Subject: arm axis for loading small machines

Hello,

We build handling axes and sell them through automation dealers. Their customers load small presses and test stations from the side. They need an electric linear axis of the cantilever kind: a fixed head on a gantry, and an arm that pushes the gripper into the machine and draws it out again. We expect 400 a year.

The working stroke is 300 mm, and the tool face must reach 320 mm past the fixed part. The arm carries 5 kg, centred 50 mm ahead of the tool face, at 0.8 m/s or more, and pushes with 300 N. Our catalogue will promise guide moments of 45 N m in pitch and 50 N m in yaw. Repeatability should be 0.1 mm. The arm works level, in dry, lightly dusty halls.

Everything that enters the machine must pass an opening 80 mm wide and 95 mm high. The arm may be 700 mm long over all. From the gantry's mounting face to the far side of the drive, motor included, we have 300 mm. Without motor, the axis may weigh 7 kg.

The gantry plate is flat and runs on past the head. It takes four M6 screws on 70 x 20 mm, with 9 mm centring sleeves. Grippers use four M5 on a 59 mm square, with 7 mm sleeves. Customers fit their own 400 W servo: 60 mm square, 130 mm long, 50 mm pilot, four screws on a 70 mm circle, shaft 14 x 30, 1.27 N m at 3,000 rpm.

The cabinet wants a signal at each end of the stroke (24 V DC, PNP, normally closed) through one four-pin M8 plug. No cable may travel with the arm. After a signal at full speed, the arm must be able to brake before it hits anything.

This is a mid-priced product, so cost counts, but not before stiffness. We are a machining shop, and tooling must pay back at this volume. One fitter builds each axis with hand tools, and dealers must be able to take up guide wear with the arm in place.

Regards

# The design

**1. What loads the arm**

The worst working case is full stroke. The payload weighs 49 N and sits 509 mm from the middle of the guide, which gives 25 N m. The moving arm, about 2.1 kg, adds 3 N m. The 300 N push acts 40 mm below the belt and adds 12 N m. The total is 40 N m, so the promised 45 N m of pitch governs.

**2. A fixed drive and a moving belt**

A motor on the arm would travel with its gearbox and cable, which the brief forbids. A rack would keep the motor still, but it needs grease and brings tooth play. I choose an open toothed belt clamped at both ends of the boom. In the head, two smooth idlers lift it round a toothed pulley. Turning the pulley moves the boom, while gearbox and motor stay still.

**3. Ratio and motor position**

- The pulley has 32 teeth of 3 mm, so it feeds 96 mm a turn. A push of 300 N needs 300 x 0.096 / 2π = 4.6 N m.
- At 3:1 the motor would need 1.53 N m and has 1.27. At 10:1 the arm would reach only 0.48 m/s. At 5:1 it needs 0.92 N m before losses and runs at 0.96 m/s.
- With an in-line gearbox, flange and ring gear end 184.5 mm from the mounting face. The 130 mm motor then passes 300 mm. A right-angle gearbox stands the motor upright, and the drive ends at 262.5 mm.
- The bought gearbox is rated at 16 N m and the jaw coupling at 12.5 N m.

**4. Rollers inside the boom**

Two 6 mm hardened rods lie in the boom, 40 mm apart. Rollers of 24 mm outside them would measure 92 mm across before any wall, and the head would grow heavy. The belt's teeth run 14.9 mm above the boom, so an 11 mm web of the head fits between them. It clears the boom by 2.8 mm and the belt by 1.1 mm. Four grooved track rollers hang from this web into the boom's open channel.

Two rollers side by side would need 48 mm, and the channel is 37.2 mm wide. They are therefore staggered: the fixed pair 170 mm apart on the left, the adjustable pair 126 mm apart on the right.

- Pitch: 45,000 x 85 / (2 x (85² + 63²)) = 171 N on an outer roller. Its share of the weight brings this to about 190 N axially.
- Yaw: 50 N m over the 148 mm between diagonal rollers is 340 N, or some 400 N with what remains of the preload. A roller may carry 1,300 N radially.

**5. A head that is long behind the pulley**

A 100 mm head centred on the pulley would give about 70 mm between rollers. The tool, 409 mm away, would then magnify any give at a roller by 409 / 35 = 11.7. With a 200 mm head the factor is 459 / 85 = 5.4. Each millimetre of head also lengthens the boom by one. The arm comes to 350 travel + 200 head + 12 buffers + 56 end plates = 618 mm.

**6. Setting the guide from below**

The right-hand rollers stand on bushes with 0.4 mm of eccentricity. Two 20 mm holes through the boom line up with both bushes when the arm is 126 mm out from its inner switch. A 13 mm box spanner turns and holds the bush, while a key through the spanner tightens its screw. For this the head's base comes off downward, while the axis stays on the gantry.

Screws through the left cheek would face the gantry plate, 4.5 mm away. On that side the base therefore has a tab under the cheek, held by two M3 screws from below. Two M4 screws on the drive side and one in the front cover hold the rest. At 1 N m each M3 screw presses with 1 / (0.2 x 0.003) = 1,670 N. With a friction of 0.15 the two hold the cheek against 500 N sideways. That is more than the 400 N on any roller, which the web carries to the mounting pad in any case.

**7. Belt, clamps and pulley bearings**

The belt is 32 mm AT3 polyurethane with steel cords, tensioned to 300 N. Half a turn of wrap puts 16 teeth in mesh. Under full push the tight side carries at most 600 N. In the clamp this falls on 8 teeth: 75 N each, or 2.3 N per mm of width. The clamp is thus loaded harder than the pulley.

The pulley runs in two 6805 bearings, with a wave spring to take up end play. The circlips are spiral rings without lugs, because lugs would reach the turning inner rings.

**8. Room to stop**

The switches trip 25 mm before the buffers. Boom, payload and drive inertia act like about 14 kg. From 0.96 m/s, 300 N stops them in 14 x 0.96² / 600 = 21.5 mm. That leaves under 4 ms for the controls to react. From 0.8 m/s the arm stops in 15 mm, which leaves 12 ms.

Both switches lie in the fixed base and watch steel flags in the boom's lower slots, so no cable moves.

**9. Making 400 a year**

- Boom: extruded 6063-T6, about 230 m a year. Whether that repays a die is still to be costed. The rods are laid into milled seats and the lips rolled over them, so they need no screws.
- Head: an extruded 6061-T6 H-section, milled. Both channels are cut first, then the seats that depend on them.
- End plates, belt slides, clamp caps and base: milled 6061-T6, hard anodised.
- Covers: 1.5 mm 5052 sheet, cut by laser and bent twice.
- Lead lid: flat 2 mm 5052 sheet, cut by laser. Switch flags: milled stainless steel 430.
- Pulley: cut from stock toothed bar, which avoids cutting teeth.
- Studs, bushes, axles, spacers, flanges, idlers and coupling housing: turned.
- Felt wipers: cut on a steel-rule die.
- Guide rods: cut from hardened shaft steel and chamfered.
- Bought: gearbox, coupling, belt, rollers, bearings, wave spring, circlips, switches, plug, buffers and screws.

**10. Assembly and service**

The shop first rolls the lips over the rods, presses the flanges onto the pulley, and presses the bearings and bushes into the idlers. The fitter then works with hand tools:

1. Fit the switch flags in the boom.
2. Screw the fixed rollers tight into the web. Hang the adjustable pair loosely.
3. Slide in the boom. Turn each eccentric until its roller touches, then 5 degrees on, and tighten it.
4. Pass the pulley in from the side. Draw its bearings on with a threaded rod through its bore, then add spring and circlips.
5. Insert the idlers and screw in their axles.
6. Wire the base on the bench, lift it between the cheeks, and screw it on from below and from the drive side.
7. Thread the belt, then fit felts, buffers and covers.
8. Fit end plates, slides and caps. Tighten the front cap, tension the belt at the rear, then tighten the rear cap.
9. Fit the coupling, its housing and the gearbox. The gearbox screws need an angled key.

**11. Check against the brief**

- Stroke 300 mm: met, the switches trip 300 mm apart.
- Reach 320 mm: met, 353 mm past the buffers.
- Speed 0.8 m/s: met by the motor, which allows 0.96 m/s. Whether the arm may use 0.8 m/s hangs on the braking test below.
- Payload and pitch: the load stays within the promise, with 40 N m at full stroke and 42 N m at the buffers, against 45. The promise itself is not shown yet. It puts 190 N axially on a roller, whose axial limit must be had from its maker before the catalogue is printed.
- Yaw 50 N m: met at the rollers, 400 N against 1,300 N.
- Push 300 N: met by motor, gearbox and coupling. The belt clamp's grip is to be tested. Even at its rated torque the motor could push with 415 N, so the servo drive must limit it.
- Repeatability 0.1 mm: to be tested. It depends on gearbox play and belt stretch. At the pulley 0.1 mm is 22.5 arcminutes, so the gearbox's play must be known first.
- Opening 80 x 95 mm: met, 70 x 82 mm over the clamp caps.
- Length 700 mm: met, 618 mm.
- Width 300 mm: met, 262.5 mm.
- Mass 7 kg: met on estimate. Axes of this size suggest 5.4 kg, but the pieces add up to nearer 6.1 kg. To be weighed.
- Mounting, gripper and motor faces: met, with M6 on 70 x 20 mm and 9 mm seats, M5 on 59 mm square and 7 mm seats, and a 50 mm pilot, 70 mm circle and 14 mm bore for the motor. The mounting pad stands 1.5 mm proud of the end plates, so the arm clears the gantry plate.
- End signals, one plug, no moving cable: met. Two PNP switches, normally closed, share a four-pin M8 plug in the fixed base.
- Braking before contact: to be tested. The controls have 12 ms to react at 0.8 m/s, but under 4 ms at 0.96 m/s, so the servo drive must hold the arm to 0.8 m/s. A test with the cabinet's controls must confirm this speed before a higher one is allowed.
- Wear taken up with the arm in place: met. The arm stays in the head and the axis on the gantry, because the base's screws are reached from below, from the drive side and from the front.
- Hand assembly: met. The lips need rolls, and the pulley's flanges and the idlers' bearings and bushes need a press, so the shop does this work beforehand. The fitter draws the pulley's bearings on with a threaded rod and pushes the buffers in by hand.
- Dust: felts wipe the rods, but belt and guide stay open (IP20). To be tested.
- Stiffness: to be tested. Sag and sideways give at the tool face are not worked out here. Both sums are due before release, and the sideways give must stay within the 1.5 mm to the gantry plate.
- Cost, and payback of the two extrusion dies and the rolls for the lips: not costed. This must be done before they are ordered.

design.py (build123d, millimetres) builds the pieces and their assembly, and ends with product, the parts list, where each made piece names the folder of its shop programs. Its other words: bodies: what moves as one, the first standing still; joins: how the copies of a body hold; joints: a tree, each at 0 in the pose drawn; flexible: thin and springy; stops: copies that meet at the end of a range; couples: gears, screws, belts and cables; cables: drawn only; order: each copy with the way it comes from, and how far; show: about six seconds of the product at work; stands: false if it is held, hung or bolted down; mounted: what a wall, door or bench holds; set: formed after fitting; part_of: the larger machine; in_place: wound, tied or threaded where it sits; carries: the load of its use; yearly: how many are made in a year; spec: the ratings, loads, sizes and flows of such a product; tools: tool points with their payload; unit: two parts of one bought reducer or screw; tolerances: datums, sizes and fits that matter, by piece. Part 1 of 2:

FILE: design.py
"""Cantilever belt axis: a fixed drive head, a boom on track rollers, an omega belt drive and a right-angle gearbox."""
from functools import cache
from math import acos, cos, degrees, pi, radians, sin, sqrt, tan

from build123d import *


# Metric coarse threads and their holes
PITCH = {3: 0.5, 4: 0.7, 5: 0.8, 6: 1.0}
CLEAR = {3: 3.4, 4: 4.5, 5: 5.5, 6: 6.6}
CSK_D = {3: 6.8, 4: 9.0, 5: 11.2}
DRILL_ANGLE = 140
LEAD_IN = 0.5
REAM_STOCK, REAM_SHORT = 0.2, 0.6  # a reamer takes so much off the diameter, and stops so far over a floor

# Screws: standard, thread and length. All screws and studs go in with medium thread lock
SCREWS = {
    "Plate screw": ("ISO4762", 5, 30), "Cap screw": ("ISO4762", 4, 16), "Housing screw": ("ISO4762", 4, 25), "Gearbox screw": ("ISO4762", 5, 20),
    "Hub clamp screw": ("ISO4762", 4, 12), "Switch screw": ("ISO4762", 3, 10), "Cover screw": ("ISO7380", 4, 6), "Roof screw": ("ISO7380", 3, 5),
    "Base screw": ("ISO10642", 4, 12), "Lid screw": ("ISO10642", 3, 6), "Tab screw": ("ISO10642", 3, 10), "Eccentric screw": ("ISO10642", 5, 25),
    "Tension screw": ("ISO4026", 5, 12), "Flag set screw": ("ISO4026", 3, 5),
}

# Head. The origin lies under the pulley, on the head's lower face; the boom runs along y.
HEAD_W, HEAD_H, HEAD_FRONT, BEVEL = 64, 130, -50, 24  # over the covers
HEAD_L, TAIL_SLOPE, FOOT_SLOPE = 200, 16, 25  # behind the pulley it tapers to a tail, which carries the rear rollers
HEAD_Y = HEAD_FRONT + HEAD_L / 2  # the middle of the guide
COVER_T, COVER_R, COVER_SEAM, KNEE_R = 1.5, 2.5, 0.4, 3
BODY_L, BODY_H = HEAD_L - 2 * COVER_T, HEAD_H - COVER_T
BODY_FRONT, BODY_REAR = HEAD_Y - BODY_L / 2, HEAD_Y + BODY_L / 2
BODY_BEVEL = BEVEL - COVER_T * (2 - sqrt(2))
RIDGE_Y = -BODY_FRONT - BODY_BEVEL
TAIL_TOP = BODY_H - (BODY_REAR - RIDGE_Y) * tan(radians(TAIL_SLOPE))
TAIL_FOOT = (BODY_REAR + BODY_FRONT) * tan(radians(FOOT_SLOPE))
DRIVE_Z = 105
BELT_ROOM_W, WEB_TOP, WEB_BOTTOM, TUNNEL_W = 36, 74, 63, 54.6
TAIL_POCKET, TAIL_POCKET_DEPTH = (86, 26, 6.5, 90, 80), 10  # in the right flank: length, height, radius, y and z
COVER_SCREW_X, COVER_SCREW_Z, ROOF_SCREW_Y = 27, 82, 12
COVER_TAP, ROOF_TAP = 6, 4.5  # depths of thread
BUFFER_X, BUFFER_Z, BUFFER_D, BUFFER_H = 26.5, 67, 7.5, 7.5
BUFFER_STEM_D, BUFFER_STEM_L, BUFFER_GRIP, BUFFER_HOLE = 4, 7, 0.45, 8  # they sit on the head, and the covers pass over them
BUFFER_PROUD = BUFFER_H - COVER_T
# Mounting pad on the left, 1.5 proud of the end plates: 4 x M6 on 70 x 20, with H7 seats for 9 mm centring sleeves
PAD_L, PAD_H, PAD_T, PAD_R, PAD_Y, PAD_Z = 90, 34, 4.5, 5, 90, 79
MOUNT_HOLES, MOUNT_TAP, MOUNT_SEAT_D, SEAT_DEPTH = (70, 20), 13, 9, 2
PAD_X = -HEAD_W / 2 - PAD_T

# Boom
STROKE, OVERRUN = 300, 25  # between the limit switches, and from each of them on to the buffers
TOOL_Y = -235
BOOM_W, BOOM_BOTTOM, BOOM_R = 53, 17, 3
BOOM_Z, BOOM_SCREWS = 35, (45, 25)
ROD_D, ROD_X, ROD_Z = 6, 20, 56
LIP_R, LIP_BLEND = 4.2, 30  # the shoulder runs into the rod's seat at this angle
LIP_ROOT, LIP_END = 45, 105  # the seat is solid up to the first angle; from there the lip is rolled over the rod
BOOM_SHOULDER = ROD_Z + (LIP_R - (BOOM_W / 2 - ROD_X) * cos(radians(LIP_BLEND))) / sin(radians(LIP_BLEND))
CHANNEL_W, CHANNEL_FLOOR, BOOM_WALL = 37.2, 45.5, 2.3
SLOT_NECK, SLOT_LIP, SLOT_W, SLOT_H, SLOT_X = 5.2, 1.8, 8.5, 3.5, 10.5  # T-slots for M4 slot nuts
BOOM_TAP, BOOM_GAP = 14, 0.8
SPANNER_HOLE = 20  # two, through the boom; a 13 mm box spanner reaches the eccentrics from below

# End plates and belt clamps, alike at both ends
PLATE_W, PLATE_H, PLATE_T, PLATE_CORNER, PLATE_EDGE = 70, 75, 28, 0.8, 0.5
TOOL_HOLES, TOOL_Z, TOOL_SEAT_D, TOOL_TAP = 59, 37, 7, 12  # 4 x M5 with H7 seats for 7 mm centring sleeves
PLATE_CBORE_D, PLATE_CBORE = 9.5, 5.3
SOCKET_DEPTH, SOCKET_PLAY = 4, 0.2  # takes the boom's end
PLATE_POCKET, PLATE_POCKET_DEPTH = (33, 36, 6.5), 21  # lightens the plate behind the socket
SILL_RELIEF_D, SILL_RELIEF = 10, 3  # clears the cover's lowest screw when the buffers are pressed flat
NOTCH_W, NOTCH_Z = 55.6, 70.5
GROOVE_W, GROOVE_Z, GROOVE_L, GROOVE_R = 10, 61.5, 19, 2.7
CAP_W, CAP_L, CROWN_W, CROWN_Z = 55, 24, 38, 82
CAP_SCREW_X, CAP_SCREW_Y, CAP_TAP = 23.2, (4.3, 19.7), 11
SLIDE_W, SLIDE_TEETH, SLIDE_PLAY = 33.2, 8, 0.1
TONGUE_W, TONGUE_Z, TONGUE_L, TENSION_Z = 8.6, 62.2, 16, 66.2
TRAVEL = STROKE + 2 * OVERRUN
FREE_L = TRAVEL + HEAD_L + 2 * BUFFER_PROUD  # between the plates
BOOM_L = FREE_L + 2 * SOCKET_DEPTH
ROD_L = BOOM_L - 1
OVERALL_L = FREE_L + 2 * PLATE_T
BOOM_Y = TOOL_Y + OVERALL_L / 2
TRAVEL_IN = HEAD_FRONT - BUFFER_PROUD - PLATE_T - TOOL_Y  # as far as the buffers
TRAVEL_OUT = TRAVEL - TRAVEL_IN
STROKE_IN, STROKE_OUT = TRAVEL_IN - OVERRUN, TRAVEL_OUT - OVERRUN  # as far as the limit switches

# Belt 32 AT3 and its pulley
BELT_W, BELT_Z, BELT_PITCH = 32, 77, 3
BELT_BACK, TOOTH_H, TOOTH_TIP, TOOTH_FLANK = 0.8, 1.1, 1.5, 25  # the AT3 tooth of ISO 17396
TOOTH_ROOT = TOOTH_TIP + 2 * TOOTH_H * tan(radians(TOOTH_FLANK))
BELT_SQUEEZE = 0.1
PULLEY_TEETH, PULLEY_D, PULLEY_W = 32, 30.15, 33
PULLEY_GAP, PULLEY_TIP_R = TOOTH_TIP + 0.1, 0.25  # the AT3 gap at its floor, and the radius at the rim
SLIDE_GAP, SLIDE_FLANK = (PULLEY_GAP, 2.75), 30  # the AT3 gap as a slot with flared flanks
FEED = PULLEY_TEETH * BELT_PITCH  # mm a turn
RIM_D, RIM_T, RIM_SEAT_D, RIM_GRIP = 35, 1.5, 27, 0.06  # pulley flanges
PULLEY_BORE, SHOULDER_X = 16, 18.5
MAIN_BEARING = (25, 37, 7)  # 6805
CLIP_T, CLIP_BORE, CLIP_GAP, CLIP_GROOVE_D, CLIP_GROOVE_W = 1.5, 32.5, 7, 39, 1.6  # spiral ring in the groove of DIN 472 37 x 1.5
WAVE_SPRING = (31, 36.5, 1.5)  # bore, outside and fitted height; it takes up the end play of the pulley's bearings
PULLEY_END = SHOULDER_X + MAIN_BEARING[2]
CLIP_X = (PULLEY_END + WAVE_SPRING[2] + CLIP_T, PULLEY_END + CLIP_T)  # outer faces of the left and the right circlip
SEAT_GRIP, SEAT_BAND = 0.01, 0.007  # the journals are k6

# Idlers
IDLER_D, IDLER_W, IDLER_BORE, IDLER_SEAT = 30, 35, 19, 7.1
IDLER_BEARING, IDLER_GRIP = (10, 22, 6), 0.018  # 6900, in an N6 seat
IDLER_Y, IDLER_Z = PULLEY_D / 2 + BELT_BACK + IDLER_D / 2, BELT_Z + IDLER_D / 2
IDLER_BUSH_D, IDLER_BUSH_T, IDLER_BUSH_L, IDLER_BUSH_BORE = 12.5, 1.4, 5.5, 8.05
AXLE_D, AXLE_PLAY, AXLE_L, AXLE_SHOULDER_X = 8, 0.02, 54.5, 23
AXLE_THREAD, AXLE_THREAD_L, AXLE_RELIEF, AXLE_RELIEF_D, AXLE_KEY = 5, 8.5, 1.5, 3.9, 4
AXLE_NOSE = (7.4, 1.5)  # the lead-in behind the shoulder: its small end and its length

# Track rollers LFR 50/8-6 and their studs
ROLLER_D, ROLLER_W, ROLLER_BORE, ROLLER_TO_ROD, ROLLER_CONTACT, ROLLER_GROOVE_R = 24, 11, 8, 14, 35, 3.4
ROLLER_X, ROLLER_Z = ROD_X - ROLLER_TO_ROD, ROD_Z - ROLLER_W / 2
FIXED_SPAN, ECCENTRIC_SPAN, ECCENTRIC = 170, 126, 0.4  # the fixed pair on the left is the datum; the eccentrics lie between them on the right
STUD_HEAD_D, STUD_HEAD_H, STUD_COLLAR, STUD_FLATS, STUD_D, STUD_PLAY = 12, 4, 1, 10, 6, 0.02
STUD_JOURNAL, STUD_SEAT, STUD_RELIEF, STUD_L, STUD_RELIEF_D = 12.2, 15, 16.5, 23.5, 4.6  # from under the head
STUD_PILOT, PILOT_LEAD_IN = 3, 0.3  # depth of the H7 bore that centres the stud, ahead of its thread
SPACER_D, SPACER_BORE, SPACER_T = 12, 8.1, 1.5
BUSH_SEAT_D, BUSH_PILOT, BUSH_FLATS, BUSH_THREAD, BUSH_BORE, BUSH_RECESS = 7, 2.6, 13, 5, 5.2, 1

# Felt wipers
FELT_T, FELT_D, FELT_X, FELT_Z, FELT_SEAT = 3, 10, 17.5, 66.5, 2.6
FELT_LEG, FELT_FOOT, FELT_GRIP = (14.2, 18.2), 52.5, 0.2

# Head base, limit switches and flags
BASE_H, BASE_PLAY, BASE_LEAD_IN, BASE_SCREW_Y, BASE_TAP = 15, 0.16, 0.8, 22, 9
BASE_W, BASE_L = TUNNEL_W - BASE_PLAY, -2 * BODY_FRONT
# On the left a tab of the base passes under the cheek. It is screwed from below to a foot, which stays 1 clear of the gantry plate
TAB_X, TAB_L, TAB_T, TAB_PLAY, TAB_SCREW_X, CHEEK_FOOT, TAB_TAP = PAD_X + 1, 60, 5, 0.3, -31.4, 10, 6.5
SWITCH_W, SWITCH_L, SWITCH_Y, SWITCH_SCREWS, SWITCH_SPOT = 8, 40, -18, 20, -15
SWITCH_BED, SWITCH_BED_Y = (8.6, 52), -17
SWITCH_CBORE_D, SWITCH_CBORE = 6.5, 3.4
LEAD_D, LEAD_ROOM_W, LEAD_ROOM_Y, LEAD_FLOOR, BASE_R = 3, 30, (4, 42), 3, 3.2
LID_W, LID_L, LID_T, LID_Y, LID_SEAT, LID_PLAY = 50, 42, 2, 24, 2.2, 0.3
LID_SCREW_X, LID_SCREW_Y, LID_TAP = 20, 12, 5
PLUG_Y, PLUG_Z, PLUG_THREAD, PLUG_PITCH = 35, BASE_H / 2, 8, 0.5
PLUG_NOTCH = (13, 28, 4)  # width, height and radius, about the head's lower edge
FLAG_L, FLAG_NECK, FLAG_W, FLAG_FOOT, FLAG_PROUD = 36, 5, 8, 3.1, 1  # it covers its switch through the whole overrun

# Coupling housing
BELL_L, BELL_D, BELL_BORE = 68, 43, 34
BELL_SQUARE, BELL_FOOT, BELL_FLANGE, BELL_EDGE = 46, 16, 12, 0.6
BELL_PILOT, PILOT_PLAY, BELL_TAP = 3, 0.03, 10.5
ACCESS_D, ACCESS_X = 8, 78  # for the clamp screw, on the far side

# Jaw coupling size 14
HUB_D, HUB_X, JAW_X, JAW_L, JAW_GAP, CLAMP_HUB_L = 30, 30, 52, 13, 1.5, 20
SPIGOT_L, CLAMP_SCREW_R, CLAMP_SEAT = 25, 10.5, 4

# Right-angle planetary gearbox, 60 mm class. Output: shaft 14, pilot 40 h7, 4 x M5 on PCD 52.
GEAR_D, GEAR_BAND, GEAR_RING = 60, 12, 36
GEAR_PILOT_D, GEAR_PILOT, GEAR_PCD, GEAR_SHAFT_D, GEAR_SHAFT_L, GEAR_TAP = 40, 3, 52, 14, 35, 10
GEAR_X = HEAD_W / 2 + BELL_L
BLOCK_X = GEAR_X + GEAR_BAND + GEAR_RING
MOTOR_X = 181
NECK_Z, ADAPTER_H, ADAPTER_CORNER = 37, 16, 3  # above the drive's axis
BLOCK_FACET = 3.5  # the neck's corner chamfers run out in a facet
# Motor face of a 60 mm servo: pilot 50, 4 x M5 on PCD 70, shaft 14 x 30
MOTOR_PILOT_D, MOTOR_PILOT, MOTOR_PCD, MOTOR_SHAFT_D, MOTOR_SHAFT_L, ADAPTER_PCD = 50, 4, 70, 14, 30, 46
SLEEVE_D, SLEEVE_L, SLEEVE_RIM = 16, 20, (18, 1)
INSERT, INSERT_Z = (16, 4, 11), 24
LUG_PLUG_D, LUG_AT, LUG_Y = 14, (38, -4), (-24, -14)
MODULE, SUN_TEETH, PLANET_TEETH, PLANETS, PLANET_W, PLANET_AT = 0.6, 18, 27, 3, 12, 29
RING_TEETH = SUN_TEETH + 2 * PLANET_TEETH
PLANET_R, PLANET_PIN, GEAR_SPIGOT_D = MODULE * (SUN_TEETH + PLANET_TEETH) / 2, 6, 46
RATIO = 1 + RING_TEETH / SUN_TEETH
MITRE_TEETH, MITRE_R, MITRE_TOE = 20, 15, 10.5
OUTPUT_BEARING, SUN_BEARING, TAIL_BEARING, INPUT_BEARING = (17, 35, 10), (10, 35, 11), (10, 26, 8), (20, 37, 9)
OUTPUT_BEARING_AT, TAIL_BEARING_AT, BEARING_GAP, COLLAR_D, COLLAR_H = 2, 18, 0.4, 32, 10

UP = (Align.CENTER, Align.CENTER, Align.MIN)
DOWN = (Align.CENTER, Align.CENTER, Align.MAX)
SIDES = (-1, 1)


# Faces to work from; each looks out of the piece
def top(z):
    return Plane.XY.offset(z)


def bottom(z):
    return Plane((0, 0, z), (1, 0, 0), (0, 0, -1))


def front(y):
    return Plane((0, y, 0), (1, 0, 0), (0, -1, 0))


def rear(y):
    return Plane((0, y, 0), (-1, 0, 0), (0, 1, 0))


def right(x):
    return Plane((x, 0, 0), (0, 1, 0), (1, 0, 0))


def left(x):
    return Plane((x, 0, 0), (0, -1, 0), (-1, 0, 0))


def pair(u, *heights):
    return [(side * u, v) for v in heights for side in SIDES]


def from_below(spots):
    return [(x, -y) for x, y in spots]


def square(pcd, height=0):
    """Four holes on a pitch circle, at 45 degrees."""
    half = pcd / 2 * sin(radians(45))
    return pair(half, height - half, height + half)


def core(d):
    return d - PITCH[d]


def core_depth(d, depth):
    return depth + 2 * PITCH[d]


def drill_point(d):
    return d / 2 / tan(radians(DRILL_ANGLE / 2))


def holes(face, spots, d, depth):
    with Locations(face), Locations(*spots):
        Cylinder(d / 2, depth, align=DOWN, mode=Mode.SUBTRACT)


def drilled(face, spots, d, depth):
    holes(face, spots, d, depth)
    with Locations(face.offset(-depth)), Locations(*spots):
        Cone(0, d / 2, drill_point(d), align=DOWN, mode=Mode.SUBTRACT)


def tapped(face, spots, d, depth):
    drilled(face, spots, core(d), core_depth(d, depth))
    holes(face, spots, d, depth)


def reamed(face, spots, d, depth):
    holes(face, spots, d, depth)
    holes(face, spots, d - REAM_STOCK, depth + REAM_SHORT)


def countersunk(face, spots, d, outer):
    with Locations(face), Locations(*spots):
        Cone(d / 2, outer / 2, (outer - d) / 2, align=DOWN, mode=Mode.SUBTRACT)


def key_socket(face, key):
    """A hexagon socket as deep as it is wide, in a pilot hole that takes the broach's chips."""
    drilled(face, [(0, 0)], *key_pilot(key))
    with BuildSketch(face) as socket:
        RegularPolygon(key / 2, 6, major_radius=False)
    return socket.sketch


def key_pilot(key):
    return key + 0.1, key + 1


def half_section(*points):
    """Half the section of a round piece about z, as (diameter, z)."""
    with BuildSketch(Plane.XZ) as section:
        Polygon(*[(d / 2, z) for d, z in points], align=None)
    return section.sketch


def mirrored(*points):
    """An outline that is symmetric about its upright axis, from its right half."""
    return [*points, *[(-u, v) for u, v in reversed(points)]]


# Hole patterns, in the coordinates of their faces
BOOM_PORTS = pair(BOOM_SCREWS[0] / 2, BOOM_Z - BOOM_SCREWS[1] / 2, BOOM_Z + BOOM_SCREWS[1] / 2)
TOOL_SPOTS = pair(TOOL_HOLES / 2, TOOL_Z - TOOL_HOLES / 2, TOOL_Z + TOOL_HOLES / 2)
CAP_SPOTS = pair(CAP_SCREW_X, *CAP_SCREW_Y)
MOUNT_SPOTS = [(u - PAD_Y, PAD_Z + v) for u, v in pair(MOUNT_HOLES[0] / 2, -MOUNT_HOLES[1] / 2, MOUNT_HOLES[1] / 2)]
AXLE_SPOTS = pair(IDLER_Y, IDLER_Z)
BELL_SPOTS = square(GEAR_PCD, DRIVE_Z)
COVER_SPOTS = pair(COVER_SCREW_X, COVER_SCREW_Z)
SILL_SPOT = [(0, BASE_H / 2)]
ROOF_SPOTS = pair(COVER_SCREW_X, -ROOF_SCREW_Y, ROOF_SCREW_Y)
BUFFER_SPOTS = pair(BUFFER_X, BUFFER_Z)
FELT_SPOTS = pair(FELT_X, FELT_Z)
BASE_SPOTS = pair(BASE_SCREW_Y, BASE_H / 2)
TAB_SPOTS = [(TAB_SCREW_X, side * BASE_SCREW_Y) for side in SIDES]
SWITCH_SPOTS = pair(SLOT_X, SWITCH_Y - SWITCH_SCREWS / 2, SWITCH_Y + SWITCH_SCREWS / 2)
LID_HOLES = [(side * LID_SCREW_X, -side * LID_SCREW_Y) for side in SIDES]
LID_SPOTS = [(x, LID_Y + y) for x, y in LID_HOLES]
FIXED_ROLLERS = [(-ROLLER_X, HEAD_Y + side * FIXED_SPAN / 2) for side in SIDES]
ECCENTRIC_ROLLERS = [(ROLLER_X, HEAD_Y + side * ECCENTRIC_SPAN / 2) for side in SIDES]
ROLLERS = FIXED_ROLLERS + ECCENTRIC_ROLLERS
BUSH_SPOTS = [(x, y - side * ECCENTRIC) for side, (x, y) in zip(SIDES, ECCENTRIC_ROLLERS)]
SPANNER_SPOTS = [(x, y - BOOM_Y) for x, y in BUSH_SPOTS]
PLUG_SPOT = [(PLUG_Y, PLUG_Z)]
TENSION_SPOT = [(0, TENSION_Z - NOTCH_Z)]
HEAD_OUTLINE = [(BODY_FRONT, 0), (BASE_L / 2, 0), (BODY_REAR, TAIL_FOOT), (BODY_REAR, TAIL_TOP), (RIDGE_Y, BODY_H), (-RIDGE_Y, BODY_H), (BODY_FRONT, BODY_H - BODY_BEVEL)]
AXLE_BORE = HEAD_W / 2 + AXLE_SHOULDER_X  # its depth from the left flank


# ---------------------------------------------------------------- Head
def make_head():
    """An H-section: two walls for pulley and idlers, a web for the rollers, and two cheeks beside the boom."""
    seat, flanks = MAIN_BEARING[1], (left(-HEAD_W / 2), right(HEAD_W / 2))
    with BuildPart() as head:
        with BuildSketch(Plane.YZ) as side:
            Polygon(*HEAD_OUTLINE, align=None)
            fillet(side.vertices().filter_by(lambda v: v.Y > WEB_TOP), KNEE_R)
        extrude(amount=HEAD_W / 2, both=True)
        with Locations((0, HEAD_Y, WEB_TOP)):
            Box(BELT_ROOM_W, BODY_L, BODY_H, align=UP, mode=Mode.SUBTRACT)
        with Locations((0, HEAD_Y, 0)):
            Box(TUNNEL_W, BODY_L, WEB_BOTTOM, align=UP, mode=Mode.SUBTRACT)
        # Pulley seats, in line through both walls
        holes(flanks[0], [(0, DRIVE_Z)], seat, HEAD_W)
        for flank, clip in zip(flanks, CLIP_X):
            holes(flank.offset(clip - HEAD_W / 2), [(0, DRIVE_Z)], CLIP_GROOVE_D, CLIP_GROOVE_W)
            countersunk(flank, [(0, DRIVE_Z)], seat, seat + 2 * LEAD_IN)
        # The base is screwed on from the right and, by its tab, from below, so that it comes off with the axis on its gantry
        holes(flanks[1], BASE_SPOTS, CLEAR[4], (HEAD_W - TUNNEL_W) / 2)
        countersunk(flanks[1], BASE_SPOTS, CLEAR[4], CSK_D[4])
        with Locations((-HEAD_W / 2, 0, 0)):
            Box(HEAD_W - TUNNEL_W, TAB_L + 2 * TAB_PLAY, TAB_T, align=UP, mode=Mode.SUBTRACT)
        with Locations((-HEAD_W / 2, 0, TAB_T)):
            Box(-HEAD_W / 2 - TAB_X, TAB_L, CHEEK_FOOT, align=(Align.MAX, Align.CENTER, Align.MIN))
        tapped(bottom(TAB_T), from_below(TAB_SPOTS), 3, TAB_TAP)
        # The idler axles go in from the left, and screw onto a shoulder in the right wall
        reamed(flanks[0], AXLE_SPOTS, AXLE_D, AXLE_BORE - REAM_SHORT)
        holes(flanks[0], AXLE_SPOTS, AXLE_THREAD, HEAD_W)
        countersunk(flanks[0], AXLE_SPOTS, AXLE_D, AXLE_D + 2 * LEAD_IN)
        # Mounting pad on the left
        with BuildSketch(flanks[0]):
            with Locations((-PAD_Y, PAD_Z)):
                RectangleRounded(PAD_L, PAD_H, PAD_R)
        extrude(amount=PAD_T)
        tapped(left(PAD_X), MOUNT_SPOTS, 6, MOUNT_TAP)
        holes(left(PAD_X), MOUNT_SPOTS, MOUNT_SEAT_D, SEAT_DEPTH)
        # On the right the drive, a notch that lets the base down with its plug, and a pocket that lightens the tail
        tapped(flanks[1], BELL_SPOTS, 4, BELL_TAP)
        with BuildSketch(flanks[1]):
            with Locations((PLUG_Y, 0)):
                RectangleRounded(*PLUG_NOTCH)
        extrude(amount=(TUNNEL_W - HEAD_W) / 2, mode=Mode.SUBTRACT)
        with BuildSketch(flanks[1]):
            with Locations(TAIL_POCKET[3:]):
                RectangleRounded(*TAIL_POCKET[:3])
        extrude(amount=-TAIL_POCKET_DEPTH, mode=Mode.SUBTRACT)
        # The rollers hang from the web: each stud and each eccentric bush has a reamed seat ahead of a thread
        under, studs, bushes = bottom(WEB_BOTTOM), from_below(FIXED_ROLLERS), from_below(BUSH_SPOTS)
        holes(under, studs, STUD_D, WEB_TOP - WEB_BOTTOM)
        countersunk(under, studs, STUD_D, STUD_D + 2 * PILOT_LEAD_IN)
        holes(under, bushes, BUSH_THREAD, WEB_TOP - WEB_BOTTOM)
        reamed(under, bushes, BUSH_SEAT_D, BUSH_PILOT)
        countersunk(under, bushes, BUSH_SEAT_D, BUSH_SEAT_D + 2 * PILOT_LEAD_IN)
        tapped(top(BODY_H), ROOF_SPOTS, 3, ROOF_TAP)
        for end in (front(BODY_FRONT), rear(BODY_REAR)):
            tapped(end, COVER_SPOTS, 4, COVER_TAP)
            drilled(end, BUFFER_SPOTS, BUFFER_STEM_D, BUFFER_STEM_L)
            holes(end, FELT_SPOTS, FELT_D, FELT_SEAT)
    return head.part


def window_outline():
    """Right half of a cover's opening for the boom, from its sill up and over the lip to the tongue's tip, with its radii."""
    x, crest = BOOM_W / 2 + BOOM_GAP, ROD_Z + LIP_R + BOOM_GAP
    inner = ROD_X - ROD_D / 2 - BOOM_GAP
    lip = ROD_X + LIP_R + BOOM_GAP
    return [(x, BASE_H, 2), (x, BOOM_SHOULDER + BOOM_GAP, 2), (lip - 1.6, crest, 4), (inner, crest, 3), (inner, CHANNEL_FLOOR + BOOM_GAP, 2)]


BELT_SLOT, BELT_SLOT_Z = (BELT_W + 2, 4, 0.5), BELT_Z - 1
# Each cover is drawn with its face to the front: its lower edge, the length and angle of its bevel, and where the pulley's axis lies
HEAD_COVER = (0, BODY_BEVEL, 45, 0)
TAIL_COVER = (CHANNEL_FLOOR + BOOM_GAP, BODY_REAR - RIDGE_Y, TAIL_SLOPE, 2 * HEAD_Y)


def hood(foot, run, slope, middle):
    """Face, bevel and roof, with the openings that both covers have."""
    knee_z, ridge_y, seam = BODY_H - run * tan(radians(slope)), BODY_FRONT + run, middle - COVER_SEAM / 2
    inner = [(BODY_FRONT, knee_z), (ridge_y, BODY_H)]
    outer = [(ridge_y - COVER_T * tan(radians(slope / 2)), HEAD_H), (HEAD_FRONT, knee_z + COVER_T * tan(radians(45 - slope / 2)))]
    with BuildPart() as cover:
        with BuildSketch(Plane.YZ) as side:
            Polygon((HEAD_FRONT, foot), (BODY_FRONT, foot), *inner, (seam, BODY_H), (seam, HEAD_H), *outer, align=None)
            for knees, r in ((outer, COVER_R + COVER_T), (inner, COVER_R)):
                fillet([side.vertices().sort_by_distance(knee)[0] for knee in knees], r)
        extrude(amount=HEAD_W / 2, both=True)
        with BuildSketch(front(HEAD_FRONT)) as openings:
            Polygon(*mirrored(*[p[:2] for p in window_outline()]), align=None)
            for u, v, r in window_outline():
                fillet(openings.vertices().filter_by(lambda c: abs(abs(c.X) - u) + abs(c.Y - v) < 1e-6), r)
            with Locations((0, BELT_SLOT_Z)):
                RectangleRounded(*BELT_SLOT)
        extrude(amount=-COVER_T, mode=Mode.SUBTRACT)
        holes(front(HEAD_FRONT), COVER_SPOTS, CLEAR[4], COVER_T)
        holes(front(HEAD_FRONT), BUFFER_SPOTS, BUFFER_HOLE, COVER_T)
        holes(top(HEAD_H), pair(COVER_SCREW_X, middle - ROOF_SCREW_Y), CLEAR[3], COVER_T)
    return cover.part


def make_head_cover():
    with BuildPart() as cover:
        add(hood(*HEAD_COVER))
        holes(front(HEAD_FRONT), SILL_SPOT, CLEAR[4], COVER_T)
    return cover.part


def make_tail_cover():
    # It ends beside the boom's channel
    return hood(*TAIL_COVER)


LEAD_ROOM = (LEAD_ROOM_W, LEAD_ROOM_Y[1] - LEAD_ROOM_Y[0], BASE_R, 0, sum(LEAD_ROOM_Y) / 2)  # width, length, radius, x, y
LID_ROOM = (LID_W + 2 * LID_PLAY, LID_L + 2 * LID_PLAY, BASE_R, 0, LID_Y)
PLUG_WALL = (BASE_W - LEAD_ROOM_W) / 2


def make_head_base():
    # Ties the cheeks together under the boom. It is wired on the bench, and goes in with its switches, leads and plug
    with BuildPart() as base:
        Box(BASE_W, BASE_L, BASE_H, align=UP)
        chamfer(base.edges().filter_by(Axis.Y).group_by(Axis.Z)[-1], BASE_LEAD_IN)
        with BuildSketch(top(BASE_H)):
            with Locations(*pair(SLOT_X, SWITCH_BED_Y)):
                RectangleRounded(*SWITCH_BED, BASE_R)
        extrude(amount=-SWITCH_W, mode=Mode.SUBTRACT)
        for room, depth in ((LEAD_ROOM, BASE_H - LEAD_FLOOR), (LID_ROOM, LID_SEAT)):
            with BuildSketch(top(BASE_H)):
                with Locations(room[3:]):
                    RectangleRounded(*room[:3])
            extrude(amount=-depth, mode=Mode.SUBTRACT)
        tapped(top(BASE_H - LID_SEAT), LID_SPOTS, 3, LID_TAP)
        holes(right(BASE_W / 2), PLUG_SPOT, PLUG_THREAD, PLUG_WALL + 1)
        under = from_below(SWITCH_SPOTS)
        holes(bottom(0), under, CLEAR[3], BASE_H)
        holes(bottom(0), under, SWITCH_CBORE_D, SWITCH_CBORE)
        tapped(right(BASE_W / 2), BASE_SPOTS, 4, BASE_TAP)
        with Locations((-BASE_W / 2, 0, 0)):
            Box(-BASE_W / 2 - TAB_X, TAB_L, TAB_T, align=(Align.MAX, Align.CENTER, Align.MIN))
        holes(bottom(0), from_below(TAB_SPOTS), CLEAR[3], TAB_T)
        countersunk(bottom(0), from_below(TAB_SPOTS), CLEAR[3], CSK_D[3])
        tapped(front(BODY_FRONT), SILL_SPOT, 4, COVER_TAP)
    return base.part


def make_lead_lid():
    # Keeps the switches' leads down, away from the boom and its flags
    with BuildPart() as lid:
        with BuildSketch():
            RectangleRounded(LID_W, LID_L, BASE_R)
        extrude(amount=LID_T)
        holes(top(LID_T), LID_HOLES, CLEAR[3], LID_T)
        countersunk(top(LID_T), LID_HOLES, CLEAR[3], CSK_D[3])
    return lid.part


def make_felt_wiper():
    # Oiled felt: its round head is keyed into the web's end, its leg wipes the rod
    with BuildPart() as wiper:
        with BuildSketch():
            Circle(FELT_D / 2)
            with Locations((FELT_LEG[0] - FELT_X, FELT_FOOT - FELT_Z)):
                Rectangle(FELT_LEG[1] - FELT_LEG[0], FELT_Z - FELT_FOOT, align=Align.MIN)
            with Locations((ROD_X - FELT_X, ROD_Z - FELT_Z)):
                Circle(ROD_D / 2 - FELT_GRIP, mode=Mode.SUBTRACT)
        extrude(amount=FELT_T)
    return wiper.part


# ---------------------------------------------------------------- Boom
def round_rod(r, angle, on=0):
    """A point at radius r from the right rod's axis, and so much further on along the tangent."""
    return tuple(Vector(ROD_X, ROD_Z) + Vector(r, on).rotate(Axis.Z, angle))[:2]


def boom_section(rolled=True, stock=0):
    """An open channel for the rollers over a closed box, with rod seats, screw ports and four T-slots.
    The lips stand open until they are rolled; stock is what the die leaves in the seats."""
    half, wall, seat = BOOM_W / 2, CHANNEL_W / 2, ROD_D / 2 - stock
    slot_roof = BOOM_BOTTOM + SLOT_LIP + SLOT_H + BOOM_WALL
    with BuildSketch() as section:
        Polygon(*mirrored((half, BOOM_BOTTOM), (half, BOOM_SHOULDER), round_rod(LIP_R, LIP_BLEND)), align=None)
        fillet(section.vertices().group_by(Axis.Y)[0], BOOM_R)
        with Locations(*pair(ROD_X, ROD_Z)):
            Circle(LIP_R)
            Circle(seat, mode=Mode.SUBTRACT)
        Polygon(*mirrored((wall, CHANNEL_FLOOR), (wall, ROD_Z), (ROD_X, ROD_Z), round_rod(2 * LIP_R, LIP_END if rolled else LIP_ROOT)), align=None, mode=Mode.SUBTRACT)
        if not rolled:
            length = (ROD_D / 2 + LIP_R) / 2 * radians(LIP_END - LIP_ROOT)
            lip = [round_rod(r, LIP_ROOT, on) for r, on in ((seat, 0), (LIP_R, 0), (LIP_R, length), (seat, length))]
            Polygon(*lip, align=None)
            Polygon(*mirrored(*lip)[len(lip):], align=None)
        fillet(section.vertices().filter_by(lambda v: abs(v.Y - CHANNEL_FLOOR) < 1e-6), 1)
        with BuildSketch(mode=Mode.SUBTRACT) as chamber:
            rib = SLOT_X - SLOT_W / 2 - BOOM_WALL
            Polygon(*mirrored((rib, BOOM_BOTTOM + BOOM_WALL), (rib, slot_roof), (wall, slot_roof), (wall, CHANNEL_FLOOR - BOOM_WALL)), align=None)
            fillet(chamber.vertices(), 2)
        with Locations(*BOOM_PORTS):
            Circle(core(5) / 2, mode=Mode.SUBTRACT)
        mouths = [Pos(x, BOOM_BOTTOM) for x in (-SLOT_X, SLOT_X)] + [Pos(side * half, BOOM_Z) * Rot(0, 0, side * 90) for side in SIDES]
        with Locations(*mouths):
            Rectangle(SLOT_NECK, 2 * SLOT_LIP, mode=Mode.SUBTRACT)
            with Locations((0, SLOT_LIP + SLOT_H / 2)):
                RectangleRounded(SLOT_W, SLOT_H, 0.4, mode=Mode.SUBTRACT)
    return section.sketch


def make_boom(rolled=True):
    """The rods are laid into milled seats; a pair of rolls closes the lips over them, while a gauge roll holds them home."""
    with BuildPart() as boom:
        extrude(Plane.XZ * boom_section(rolled), amount=BOOM_L / 2, both=True)
        for end in (front(-BOOM_L / 2), rear(BOOM_L / 2)):
            holes(end, BOOM_PORTS, 5, BOOM_TAP)
        holes(top(CHANNEL_FLOOR), SPANNER_SPOTS, SPANNER_HOLE, CHANNEL_FLOOR - BOOM_BOTTOM)
    return boom.part


def make_guide_rod():
    with BuildPart() as rod:
        Cylinder(ROD_D / 2, ROD_L)
        chamfer(rod.edges().filter_by(GeomType.CIRCLE), LEAD_IN)
    return rod.part


SOCKET = (BOOM_W + 2 * SOCKET_PLAY, ROD_Z + LIP_R - BOOM_BOTTOM + 2 * SOCKET_PLAY, BOOM_R + SOCKET_PLAY)
SOCKET_Z = (ROD_Z + LIP_R + BOOM_BOTTOM) / 2


def make_end_plate():
    """The tool face is y = 0."""
    with BuildPart() as plate:
        Box(PLATE_W, PLATE_T, PLATE_H, align=(Align.CENTER, Align.MIN, Align.MIN))
        chamfer(plate.edges().filter_by(Axis.Y), PLATE_CORNER)
        chamfer(plate.edges().group_by(Axis.Y)[0], PLATE_EDGE)
        with BuildSketch(top(PLATE_H)):
            Rectangle(NOTCH_W, 2 * PLATE_T)
        extrude(amount=NOTCH_Z - PLATE_H, mode=Mode.SUBTRACT)
        with BuildSketch(top(NOTCH_Z)):
            RectangleRounded(GROOVE_W, 2 * GROOVE_L, GROOVE_R)
        extrude(amount=GROOVE_Z - NOTCH_Z, mode=Mode.SUBTRACT)
        with BuildSketch(rear(PLATE_T)):
            with Locations((0, SOCKET_Z)):
                RectangleRounded(*SOCKET)
        extrude(amount=-SOCKET_DEPTH, mode=Mode.SUBTRACT)
        with BuildSketch(rear(PLATE_T)):
            with Locations((0, SOCKET_Z)):
                RectangleRounded(*PLATE_POCKET)
        extrude(amount=-PLATE_POCKET_DEPTH, mode=Mode.SUBTRACT)
        holes(rear(PLATE_T), SILL_SPOT, SILL_RELIEF_D, SILL_RELIEF)
        holes(front(0), BOOM_PORTS, CLEAR[5], PLATE_T)
        holes(front(0), BOOM_PORTS, PLATE_CBORE_D, PLATE_CBORE)
        tapped(front(0), TOOL_SPOTS, 5, TOOL_TAP)
        holes(front(0), TOOL_SPOTS, TOOL_SEAT_D, SEAT_DEPTH)
        tapped(top(NOTCH_Z), CAP_SPOTS, 4, CAP_TAP)
    return plate.part


SLIDE_L, SLIDE_H = SLIDE_TEETH * BELT_PITCH, BELT_Z - BELT_BACK - NOTCH_Z
EAR_H, CROWN_H = BELT_Z - NOTCH_Z, CROWN_Z - NOTCH_Z
CAP_CHANNEL = (SLIDE_W + 2 * SLIDE_PLAY, EAR_H - BELT_SQUEEZE)


def make_belt_slide():
    """Takes the belt's teeth. A set screw in its tongue bears on the end of the plate's groove and draws the belt tight."""
    with BuildPart() as slide:
        Box(SLIDE_W, SLIDE_L, SLIDE_H, align=(Align.CENTER, Align.MIN, Align.MIN))
        Box(TONGUE_W, TONGUE_L, NOTCH_Z - TONGUE_Z, align=(Align.CENTER, Align.MIN, Align.MAX))
        with BuildSketch(Plane.YZ):
            with Locations((SLIDE_L / 2, SLIDE_H)), GridLocations(BELT_PITCH, 0, SLIDE_TEETH, 1):
                floor, rim = SLIDE_GAP[0] / 2, SLIDE_GAP[1] / 2
                Polygon(*mirrored((floor, -TOOTH_H), (floor, (floor - rim) / tan(radians(SLIDE_FLANK))), (rim, 0)), align=None)
        extrude(amount=SLIDE_W / 2, both=True, mode=Mode.SUBTRACT)
        holes(front(0), TENSION_SPOT, 5, TONGUE_L)
    return slide.part


def make_clamp_cap():
    """Bridges slide and belt. Its ears seat in the plate's notch, so the belt is squeezed by a set amount."""
    with BuildPart() as cap:
        with BuildSketch(front(0)):
            Polygon(*mirrored((CAP_W / 2, 0), (CAP_W / 2, EAR_H), (CROWN_W / 2, EAR_H), (CROWN_W / 2, CROWN_H)), align=None)
            Rectangle(*CAP_CHANNEL, align=(Align.CENTER, Align.MIN), mode=Mode.SUBTRACT)
        extrude(amount=-CAP_L)
        holes(top(EAR_H), CAP_SPOTS, CLEAR[4], EAR_H)
    return cap.part


FLAG_NECK_H = FLAG_PROUD + SLOT_LIP


def make_switch_flag():
    # Slides in a lower T-slot; its set screw jams it against the slot's lips
    with BuildPart() as flag:
        Box(FLAG_W, FLAG_L, FLAG_FOOT, align=UP)
        Box(FLAG_NECK, FLAG_L, FLAG_NECK_H, align=DOWN)
        holes(top(FLAG_FOOT), [(0, 0)], 3, FLAG_FOOT + FLAG_NECK_H)
    return flag.part


# ---------------------------------------------------------------- Guide
def make_plain_stud():
    """Of quenched and tempered bar; it is screwed into the web with 7 N m."""
    journal, seat = ROLLER_BORE - STUD_PLAY, STUD_D - STUD_PLAY
    with BuildPart() as stud:
        revolve(half_section((0, -STUD_COLLAR), (STUD_HEAD_D, -STUD_COLLAR), (STUD_HEAD_D, 0), (journal, 0),
                             (journal, STUD_JOURNAL - LEAD_IN), (journal - 2 * LEAD_IN, STUD_JOURNAL), (seat, STUD_JOURNAL), (seat, STUD_SEAT), (STUD_RELIEF_D, STUD_SEAT),
                             (STUD_RELIEF_D, STUD_RELIEF), (STUD_D, STUD_RELIEF), (STUD_D, STUD_L - LEAD_IN), (STUD_D - 2 * LEAD_IN, STUD_L), (0, STUD_L)), Axis.Z)
        with BuildSketch(top(-STUD_HEAD_H)):
            RegularPolygon(STUD_FLATS / 2, 6, major_radius=False)
        extrude(amount=STUD_HEAD_H - STUD_COLLAR)
    return stud.part


def make_eccentric_bush():
    """A hollow stud, whose journal is offset from its pilot. From below a box spanner turns and holds it,
    while a key through the spanner draws its screw tight, to 6 N m."""
    with BuildPart() as bush:
        Cylinder((BUSH_SEAT_D - STUD_PLAY) / 2, STUD_SEAT, align=UP)
        chamfer(bush.edges().sort_by(Axis.Z)[-1], PILOT_LEAD_IN)
        with Locations((ECCENTRIC, 0, 0)):
            Cylinder((ROLLER_BORE - STUD_PLAY) / 2, STUD_JOURNAL, align=UP)
            Cylinder(STUD_HEAD_D / 2, STUD_COLLAR, align=DOWN)
        with BuildSketch(top(-STUD_HEAD_H)):
            RegularPolygon(BUSH_FLATS / 2, 6, major_radius=False)
        extrude(amount=STUD_HEAD_H - STUD_COLLAR)
        Hole(BUSH_BORE / 2)
        holes(bottom(-STUD_HEAD_H), [(0, 0)], CSK_D[BUSH_THREAD], BUSH_RECESS)
        countersunk(bottom(BUSH_RECESS - STUD_HEAD_H), [(0, 0)], BUSH_BORE, CSK_D[BUSH_THREAD])
    return bush.part


def make_spacer():
    with BuildPart() as spacer:
        Cylinder(SPACER_D / 2, SPACER_T, align=UP)
        Hole(SPACER_BORE / 2)
    return spacer.part


# ---------------------------------------------------------------- Belt drive
def pulley_section():
    """Stock AT3 pulley bar: straight flanks, which are rounded into the rim."""
    root, deep = PULLEY_D / 2 - TOOTH_H, 1.2 * TOOTH_H
    floor, mouth = PULLEY_GAP / 2, PULLEY_GAP / 2 + deep * tan(radians(TOOTH_FLANK))
    with BuildSketch() as section:
        Circle(PULLEY_D / 2)
        with PolarLocations(root, PULLEY_TEETH):
            Polygon((0, -floor), (deep, -mouth), (deep, mouth), (0, floor), align=None, mode=Mode.SUBTRACT)
        fillet(section.vertices().filter_by(lambda v: Vector(v).length > root + TOOTH_H / 2), PULLEY_TIP_R)
    return section.sketch


def make_pulley():
    # Hollow, for the coupling's expanding hub
    journal, seat = MAIN_BEARING[0] + SEAT_GRIP, RIM_SEAT_D + RIM_GRIP
    half = [(seat, SHOULDER_X - 0.3), (seat - 0.6, SHOULDER_X), (journal, SHOULDER_X), (journal, PULLEY_END - LEAD_IN), (journal - 2 * LEAD_IN, PULLEY_END), (0, PULLEY_END)]
    with BuildPart() as pulley:
        revolve(half_section(*half, *[(d, -z) for d, z in reversed(half)]), Axis.Z)
        extrude(pulley_section(), amount=PULLEY_W / 2, both=True)
        Hole(PULLEY_BORE / 2)
        for end in (top(PULLEY_END), bottom(-PULLEY_END)):
            countersunk(end, [(0, 0)], PULLEY_BORE, PULLEY_BORE + 2 * LEAD_IN)
    return pulley.part


RIM_FLARE = (31, 0.4)  # where the face toward the belt starts to fall away, and by how much


def make_pulley_flange():
    with BuildPart() as flange:
        revolve(half_section((RIM_SEAT_D, 0), (RIM_D, 0), (RIM_D, RIM_T - RIM_FLARE[1]), (RIM_FLARE[0], RIM_T), (RIM_SEAT_D + 0.6, RIM_T), (RIM_SEAT_D, RIM_T - 0.3)), Axis.Z)
    return flange.part


def make_idler():
    seat, end = IDLER_BEARING[1] - IDLER_GRIP, IDLER_W / 2
    half = [(IDLER_D, end - LEAD_IN), (IDLER_D - 2 * LEAD_IN, end), (seat + 2 * LEAD_IN, end), (seat, end - LEAD_IN), (seat, end - IDLER_SEAT), (IDLER_BORE, end - IDLER_SEAT)]
    with BuildPart() as idler:
        revolve(half_section(*half, *[(d, -z) for d, z in reversed(half)]), Axis.Z)
    return idler.part


IDLER_SEAT_X = IDLER_W / 2 - IDLER_SEAT


def make_idler_bush():
    # Pressed into a bearing's inner ring, so that the idler goes in as one piece; its flange keeps the idler off the wall
    seat, bore = IDLER_BEARING[0] + SEAT_GRIP, IDLER_BUSH_BORE
    with BuildPart() as bush:
        revolve(half_section((bore + 0.6, -IDLER_BUSH_L), (seat - 0.6, -IDLER_BUSH_L), (seat, 0.3 - IDLER_BUSH_L), (seat, 0), (IDLER_BUSH_D, 0), (IDLER_BUSH_D, IDLER_BUSH_T - LEAD_IN),
                             (IDLER_BUSH_D - 2 * LEAD_IN, IDLER_BUSH_T), (bore + 2 * LEAD_IN, IDLER_BUSH_T), (bore, IDLER_BUSH_T - LEAD_IN), (bore, 0.3 - IDLER_BUSH_L)), Axis.Z)
    return bush.part


def make_idler_axle():
    """A shoulder screw without a head, tightened to 2.5 N m; z = 0 is its shoulder."""
    size, tip = AXLE_D - AXLE_PLAY, AXLE_THREAD_L
    with BuildPart() as axle:
        revolve(half_section((0, -AXLE_L), (size - 2 * LEAD_IN, -AXLE_L), (size, LEAD_IN - AXLE_L), (size, -AXLE_NOSE[1]), (AXLE_NOSE[0], 0), (AXLE_RELIEF_D, 0), (AXLE_RELIEF_D, AXLE_RELIEF),
                             (AXLE_THREAD, AXLE_RELIEF), (AXLE_THREAD, tip - LEAD_IN), (AXLE_THREAD - 2 * LEAD_IN, tip), (0, tip)), Axis.Z)
        extrude(key_socket(bottom(-AXLE_L), AXLE_KEY), amount=-AXLE_KEY, mode=Mode.SUBTRACT)
    return axle.part


BELL_RECESS = GEAR_PILOT + 0.5


def make_coupling_housing():
    """Its pilot enters the pulley's seat, and its recess centres the gearbox. z = 0 lies on the head."""
    pilot, neck = MAIN_BEARING[1] - PILOT_PLAY, BELL_L - BELL_FLANGE
    with BuildPart() as bell:
        revolve(half_section((BELL_BORE, -BELL_PILOT), (pilot - 2 * LEAD_IN, -BELL_PILOT), (pilot, LEAD_IN - BELL_PILOT), (pilot, 0), (GEAR_D, 0), (GEAR_D, BELL_FOOT),
                             (BELL_D, BELL_FOOT), (BELL_D, neck), (GEAR_D - 2 * BELL_EDGE, neck), (GEAR_D, neck + BELL_EDGE), (GEAR_D, BELL_L - 0.3), (GEAR_D - 0.6, BELL_L),
                             (GEAR_PILOT_D + 2 * LEAD_IN, BELL_L), (GEAR_PILOT_D, BELL_L - LEAD_IN), (GEAR_PILOT_D, BELL_L - BELL_RECESS), (BELL_BORE, BELL_L - BELL_RECESS)), Axis.Z)
        with BuildSketch():
            Circle(GEAR_D)
            Rectangle(BELL_SQUARE, BELL_SQUARE, mode=Mode.SUBTRACT)
        extrude(amount=BELL_FOOT, mode=Mode.SUBTRACT)
        holes(top(BELL_FOOT), square(GEAR_PCD), CLEAR[4], BELL_FOOT)
        holes(top(BELL_L), square(GEAR_PCD), CLEAR[5], BELL_FLANGE)
        holes(rear(BELL_D / 2), [(-CLAMP_SCREW_R, ACCESS_X - HEAD_W / 2)], ACCESS_D, BELL_D / 2)
    return bell.part


# ---------------------------------------------------------------- Bought: belt
BELT_TOOTH = mirrored((-TOOTH_ROOT / 2, 0), (-TOOTH_TIP / 2, -TOOTH_H))  # stands on y = 0 and points to -y


# The belt is one open length of 227 teeth that runs from clamp to clamp over the pulley. It is drawn as the run that travels
# with the boom and the loop that stays in the head; the run's stretch between the idlers is in truth that loop
def make_belt():
    with BuildPart() as belt:
        with BuildSketch(Plane.YZ):
            teeth = [((k + 0.5) * BELT_PITCH - OVERALL_L / 2 + u, v) for k in range(round(OVERALL_L / BELT_PITCH)) for u, v in BELT_TOOTH]
            Polygon((-OVERALL_L / 2, BELT_BACK), (-OVERALL_L / 2, 0), *teeth, (OVERALL_L / 2, 0), (OVERALL_L / 2, BELT_BACK), align=None)
        extrude(amount=BELT_W / 2, both=True)
    return belt.part


def make_belt_loop():
    """About the pulley's axis: over the pulley, down both sides and out under the idlers."""
    r, drop, bend = PULLEY_D / 2, DRIVE_Z - IDLER_Z, IDLER_D / 2 + BELT_BACK
    with BuildPart() as loop:
        with BuildSketch(Plane.YZ):
            with BuildLine():
                for radius, turn in ((r, bend), (r + BELT_BACK, IDLER_D / 2)):
                    CenterArc((0, 0), radius, 0, 90)
                    Line((radius, 0), (radius, -drop))
                    CenterArc((IDLER_Y, -drop), turn, 180, 78)
                Line((0, r), (0, r + BELT_BACK))
                PolarLine(Vector(IDLER_Y, -drop) + Vector(IDLER_D / 2, 0).rotate(Axis.Z, 258), BELT_BACK, 258)
            make_face()
            step = degrees(BELT_PITCH / (bend - 0.2))
            teeth = [Rot(0, 0, -k * 360 / PULLEY_TEETH) * Pos(0, r) for k in range(PULLEY_TEETH // 4 + 1)]
            teeth += [Pos(r, -k * BELT_PITCH) * Rot(0, 0, -90) for k in range(1, int(drop // BELT_PITCH) + 1)]
            teeth += [Pos(IDLER_Y, -drop) * Rot(0, 0, (k - drop % BELT_PITCH / BELT_PITCH) * step - 90) * Pos(0, -bend) for k in range(1, 7)]
            with Locations(*teeth):
                Polygon(*BELT_TOOTH, (0, BELT_BACK / 2), align=None)
            mirror(about=Plane.YZ)
            with Locations((0, BELT_Z - DRIVE_Z)):
                Rectangle(4 * IDLER_Y, IDLER_D, align=(Align.CENTER, Align.MAX), mode=Mode.SUBTRACT)
        extrude(amount=BELT_W / 2, both=True)
    return loop.part


# ---------------------------------------------------------------- Bought: bearings, screws and small parts
def race(bore, outside):
    return bore + 0.32 * (outside - bore)


@cache
def inner_ring(bore, outside, width):
    with BuildPart() as ring:
        Cylinder(race(bore, outside) / 2, width, align=UP)
        Hole(bore / 2)
    return ring.part


@cache
def outer_ring(bore, outside, width):
    # Balls, cage and seals are drawn as one with this ring
    inside, shoulder = race(bore, outside) + 0.1, outside - 0.3 * (outside - bore)
    with BuildPart() as ring:
        revolve(half_section((inside, 0.3), (shoulder, 0.3), (shoulder, 0), (outside - 0.6, 0), (outside, 0.3), (outside, width - 0.3), (outside - 0.6, width),
                             (shoulder, width), (shoulder, width - 0.3), (inside, width - 0.3)), Axis.Z)
    return ring.part


def make_track_roller():
    """Outer ring, with a gothic arch for a 6 mm rod, which it touches on both flanks."""
    rim, middle, inside = ROLLER_D / 2, ROLLER_W / 2, (race(ROLLER_BORE, ROLLER_D) + 0.1) / 2
    centre = Vector(ROLLER_TO_ROD, 0) + Vector(ROLLER_GROOVE_R - ROD_D / 2, 0).rotate(Axis.Z, -ROLLER_CONTACT)
    floor = centre.X - sqrt(ROLLER_GROOVE_R ** 2 - centre.Y ** 2)
    flank = centre.Y + sqrt(ROLLER_GROOVE_R ** 2 - (centre.X - rim) ** 2)
    with BuildPart() as roller:
        with BuildSketch(Plane.XZ):
            with BuildLine():
                Polyline((rim, middle + flank), (rim, ROLLER_W - 0.5), (rim - 0.5, ROLLER_W), (inside, ROLLER_W), (inside, 0), (rim - 0.5, 0), (rim, 0.5), (rim, middle - flank))
                RadiusArc((rim, middle - flank), (floor, middle), ROLLER_GROOVE_R)
                RadiusArc((floor, middle), (rim, middle + flank), ROLLER_GROOVE_R)
            make_face()
        revolve(axis=Axis.Z)
    return roller.part


def make_wave_spring():
    # Drawn flat at its fitted height
    with BuildPart() as spring:
        Cylinder(WAVE_SPRING[1] / 2, WAVE_SPRING[2], align=UP)
        Hole(WAVE_SPRING[0] / 2)
    return spring.part


def make_circlip():
    # A spiral ring without lugs, which keeps clear of the bearing's inner ring.
    # Its two turns are drawn as one, without the step that joins them across the gap between its ends
    with BuildPart() as clip:
        Cylinder(CLIP_GROOVE_D / 2, CLIP_T, align=UP)
        Hole(CLIP_BORE / 2)
        Box(CLIP_GROOVE_D, CLIP_GAP, CLIP_T, align=(Align.MIN, Align.CENTER, Align.MIN), mode=Mode.SUBTRACT)
    return clip.part

def socket_screw(d, length, head, key, socket):
    """A shank down from z = 0 under a head, given as (diameter, z), with a hexagon socket."""
    tip = 0.12 * d
    with BuildPart() as body:
        revolve(half_section((0, -length), (d - 2 * tip, -length), (d, tip - length), *head, (0, head[-1][1])), Axis.Z)
        with BuildSketch(top(head[-1][1])):
            RegularPolygon(key / 2, 6, major_radius=False)
        extrude(amount=-socket, mode=Mode.SUBTRACT)
    return body.part


def cap_screw(d, length):
    head, key = {3: (5.5, 2.5), 4: (7, 3), 5: (8.5, 4), 6: (10, 5)}[d]
    return socket_screw(d, length, [(d, 0), (head, 0), (head, 0.9 * d), (0.9 * head, d)], key, 0.55 * d)


def button_screw(d, length):
    head, high, key = {3: (5.7, 1.65, 2), 4: (7.6, 2.2, 2.5)}[d]
    return socket_screw(d, length, [(d, 0), (head, 0), (head, 0.15 * high), (0.9 * head, 0.42 * high), (0.72 * head, 0.74 * high), (1.25 * key, high)], key, 0.6 * high)


def countersunk_screw(d, length):
    head, key = 2.24 * d, {3: 2, 4: 2.5, 5: 3}[d]
    return socket_screw(d, length, [(d, (d - head) / 2), (head, 0)], key, 0.4 * d)


def set_screw(d, length):
    return socket_screw(d, length, [(d, 0)], d / 2, min(0.39 * length, d))


@cache
def screw(name):
    standard, d, length = SCREWS[name]
    return {"ISO4762": cap_screw, "ISO7380": button_screw, "ISO10642": countersunk_screw, "ISO4026": set_screw}[standard](d, length)


def tip_on(face, name):
    """Where a set screw's top lies when its tip bears on the face."""
    return face.offset(SCREWS[name][2])


def make_buffer():
    with BuildPart() as buffer:
        Cylinder(BUFFER_D / 2, BUFFER_H, align=UP)
        fillet(buffer.edges().sort_by(Axis.Z)[-1], 1.2)
        Cylinder((BUFFER_STEM_D + BUFFER_GRIP) / 2, BUFFER_STEM_L, align=DOWN)
    return buffer.part


def make_limit_switch():
    # 8 x 8 inductive switch; it senses upward near its -y end, and its lead leaves at +y
    with BuildPart() as switch:
        Box(SWITCH_W, SWITCH_L, SWITCH_W, align=UP)
        holes(top(SWITCH_W), [(0, side * SWITCH_SCREWS / 2) for side in SIDES], 3, SWITCH_W)
        holes(top(SWITCH_W), [(0, SWITCH_SPOT)], 6, 0.1)
    return switch.part


PLUG_TAIL = 8


def make_switch_plug():
    # M8 four-pin panel plug, IEC 61076-2-104; its unevenly spaced pins are its key
    with BuildPart() as plug:
        with BuildSketch():
            RegularPolygon(5, 6, major_radius=False)
        extrude(amount=2.5)
        Cylinder(PLUG_THREAD / 2, 9.5, align=UP)
        Cylinder(PLUG_THREAD / 2, PLUG_TAIL, align=DOWN)
        holes(top(9.5), [(0, 0)], 6, 6.5)
        with Locations(top(3)), Locations(*pair(1.7, -0.5), *pair(1.1, 1.4)):
            Cylinder(0.5, 5, align=UP)
    return plug.part


# ---------------------------------------------------------------- Bought: jaw coupling, along z from the head's middle
def sectors(count, start, span, inner):
    with BuildSketch() as jaws:
        with PolarLocations(0, count, start):
            Polygon((0, 0), (HUB_D, -HUB_D * tan(radians(span / 2))), (HUB_D, HUB_D * tan(radians(span / 2))), align=None)
        Circle(HUB_D / 2, mode=Mode.INTERSECT)
        Circle(inner / 2, mode=Mode.SUBTRACT)
    return jaws.sketch


CONE = (13.5, 10.5, 10)  # large end, small end, length
CONE_SCREW_L = 35


def make_expanding_hub():
    """Its slit spigot is spread inside the pulley by the cone."""
    tip = PULLEY_END - SPIGOT_L
    with BuildPart() as hub:
        revolve(half_section((CONE[0], tip), (PULLEY_BORE - 1, tip), (PULLEY_BORE, tip + 0.5), (PULLEY_BORE, PULLEY_END), (22, PULLEY_END), (22, HUB_X), (HUB_D, HUB_X), (HUB_D, JAW_X),
                             (11, JAW_X), (11, tip + CONE_SCREW_L), (CLEAR[6], tip + CONE_SCREW_L), (CLEAR[6], tip + CONE[2] + 2), (CONE[1], tip + CONE[2] + 2), (CONE[1], tip + CONE[2])), Axis.Z)
        with Locations(top(tip)), PolarLocations(0, 2, 0, 180):
            Box(HUB_D, 1, SPIGOT_L - 5, align=UP, mode=Mode.SUBTRACT)
        extrude(top(JAW_X) * sectors(2, 0, 45, 16), amount=JAW_L - JAW_GAP)
    return hub.part


def make_hub_cone():
    with BuildPart() as cone:
        Cone(CONE[0] / 2, CONE[1] / 2, CONE[2], align=UP)
        Hole(3)
    return cone.part


def make_spider():
    with BuildPart() as spider:
        with BuildSketch():
            add(sectors(4, 45, 45, 10))
            Circle(7.8)
            Circle(5, mode=Mode.SUBTRACT)
        extrude(amount=JAW_L - 2 * JAW_GAP)
        with PolarLocations(11.5, 4, 45), Locations((0, 0, -JAW_GAP)):
            Cylinder(1.5, JAW_L, align=UP)
    return spider.part


KEY = (5, 2, 25)  # DIN 6885 key in the gearbox's shaft: width, height over the shaft, length
CLAMP_AT = ACCESS_X - JAW_X - JAW_L


def make_clamping_hub():
    """Keyed, and slit on one side for its clamp screw. z = 0 is the root of its jaws."""
    with BuildPart() as hub:
        with BuildSketch():
            Circle(HUB_D / 2)
            Circle(GEAR_SHAFT_D / 2, mode=Mode.SUBTRACT)
            Rectangle(GEAR_SHAFT_D / 2 + KEY[1] + 0.3, KEY[0], align=(Align.MAX, Align.CENTER), mode=Mode.SUBTRACT)
            Rectangle(HUB_D, 1.2, align=(Align.MIN, Align.CENTER), mode=Mode.SUBTRACT)
        extrude(amount=CLAMP_HUB_L)
        extrude(sectors(2, 90, 45, 16), amount=JAW_GAP - JAW_L)
        spot = [(-CLAMP_SCREW_R, CLAMP_AT)]
        holes(rear(HUB_D / 2), spot, 7.4, HUB_D / 2 - CLAMP_SEAT)
        holes(rear(HUB_D / 2), spot, CLEAR[4], HUB_D / 2)
        holes(rear(HUB_D / 2), spot, 4, HUB_D)
    return hub.part
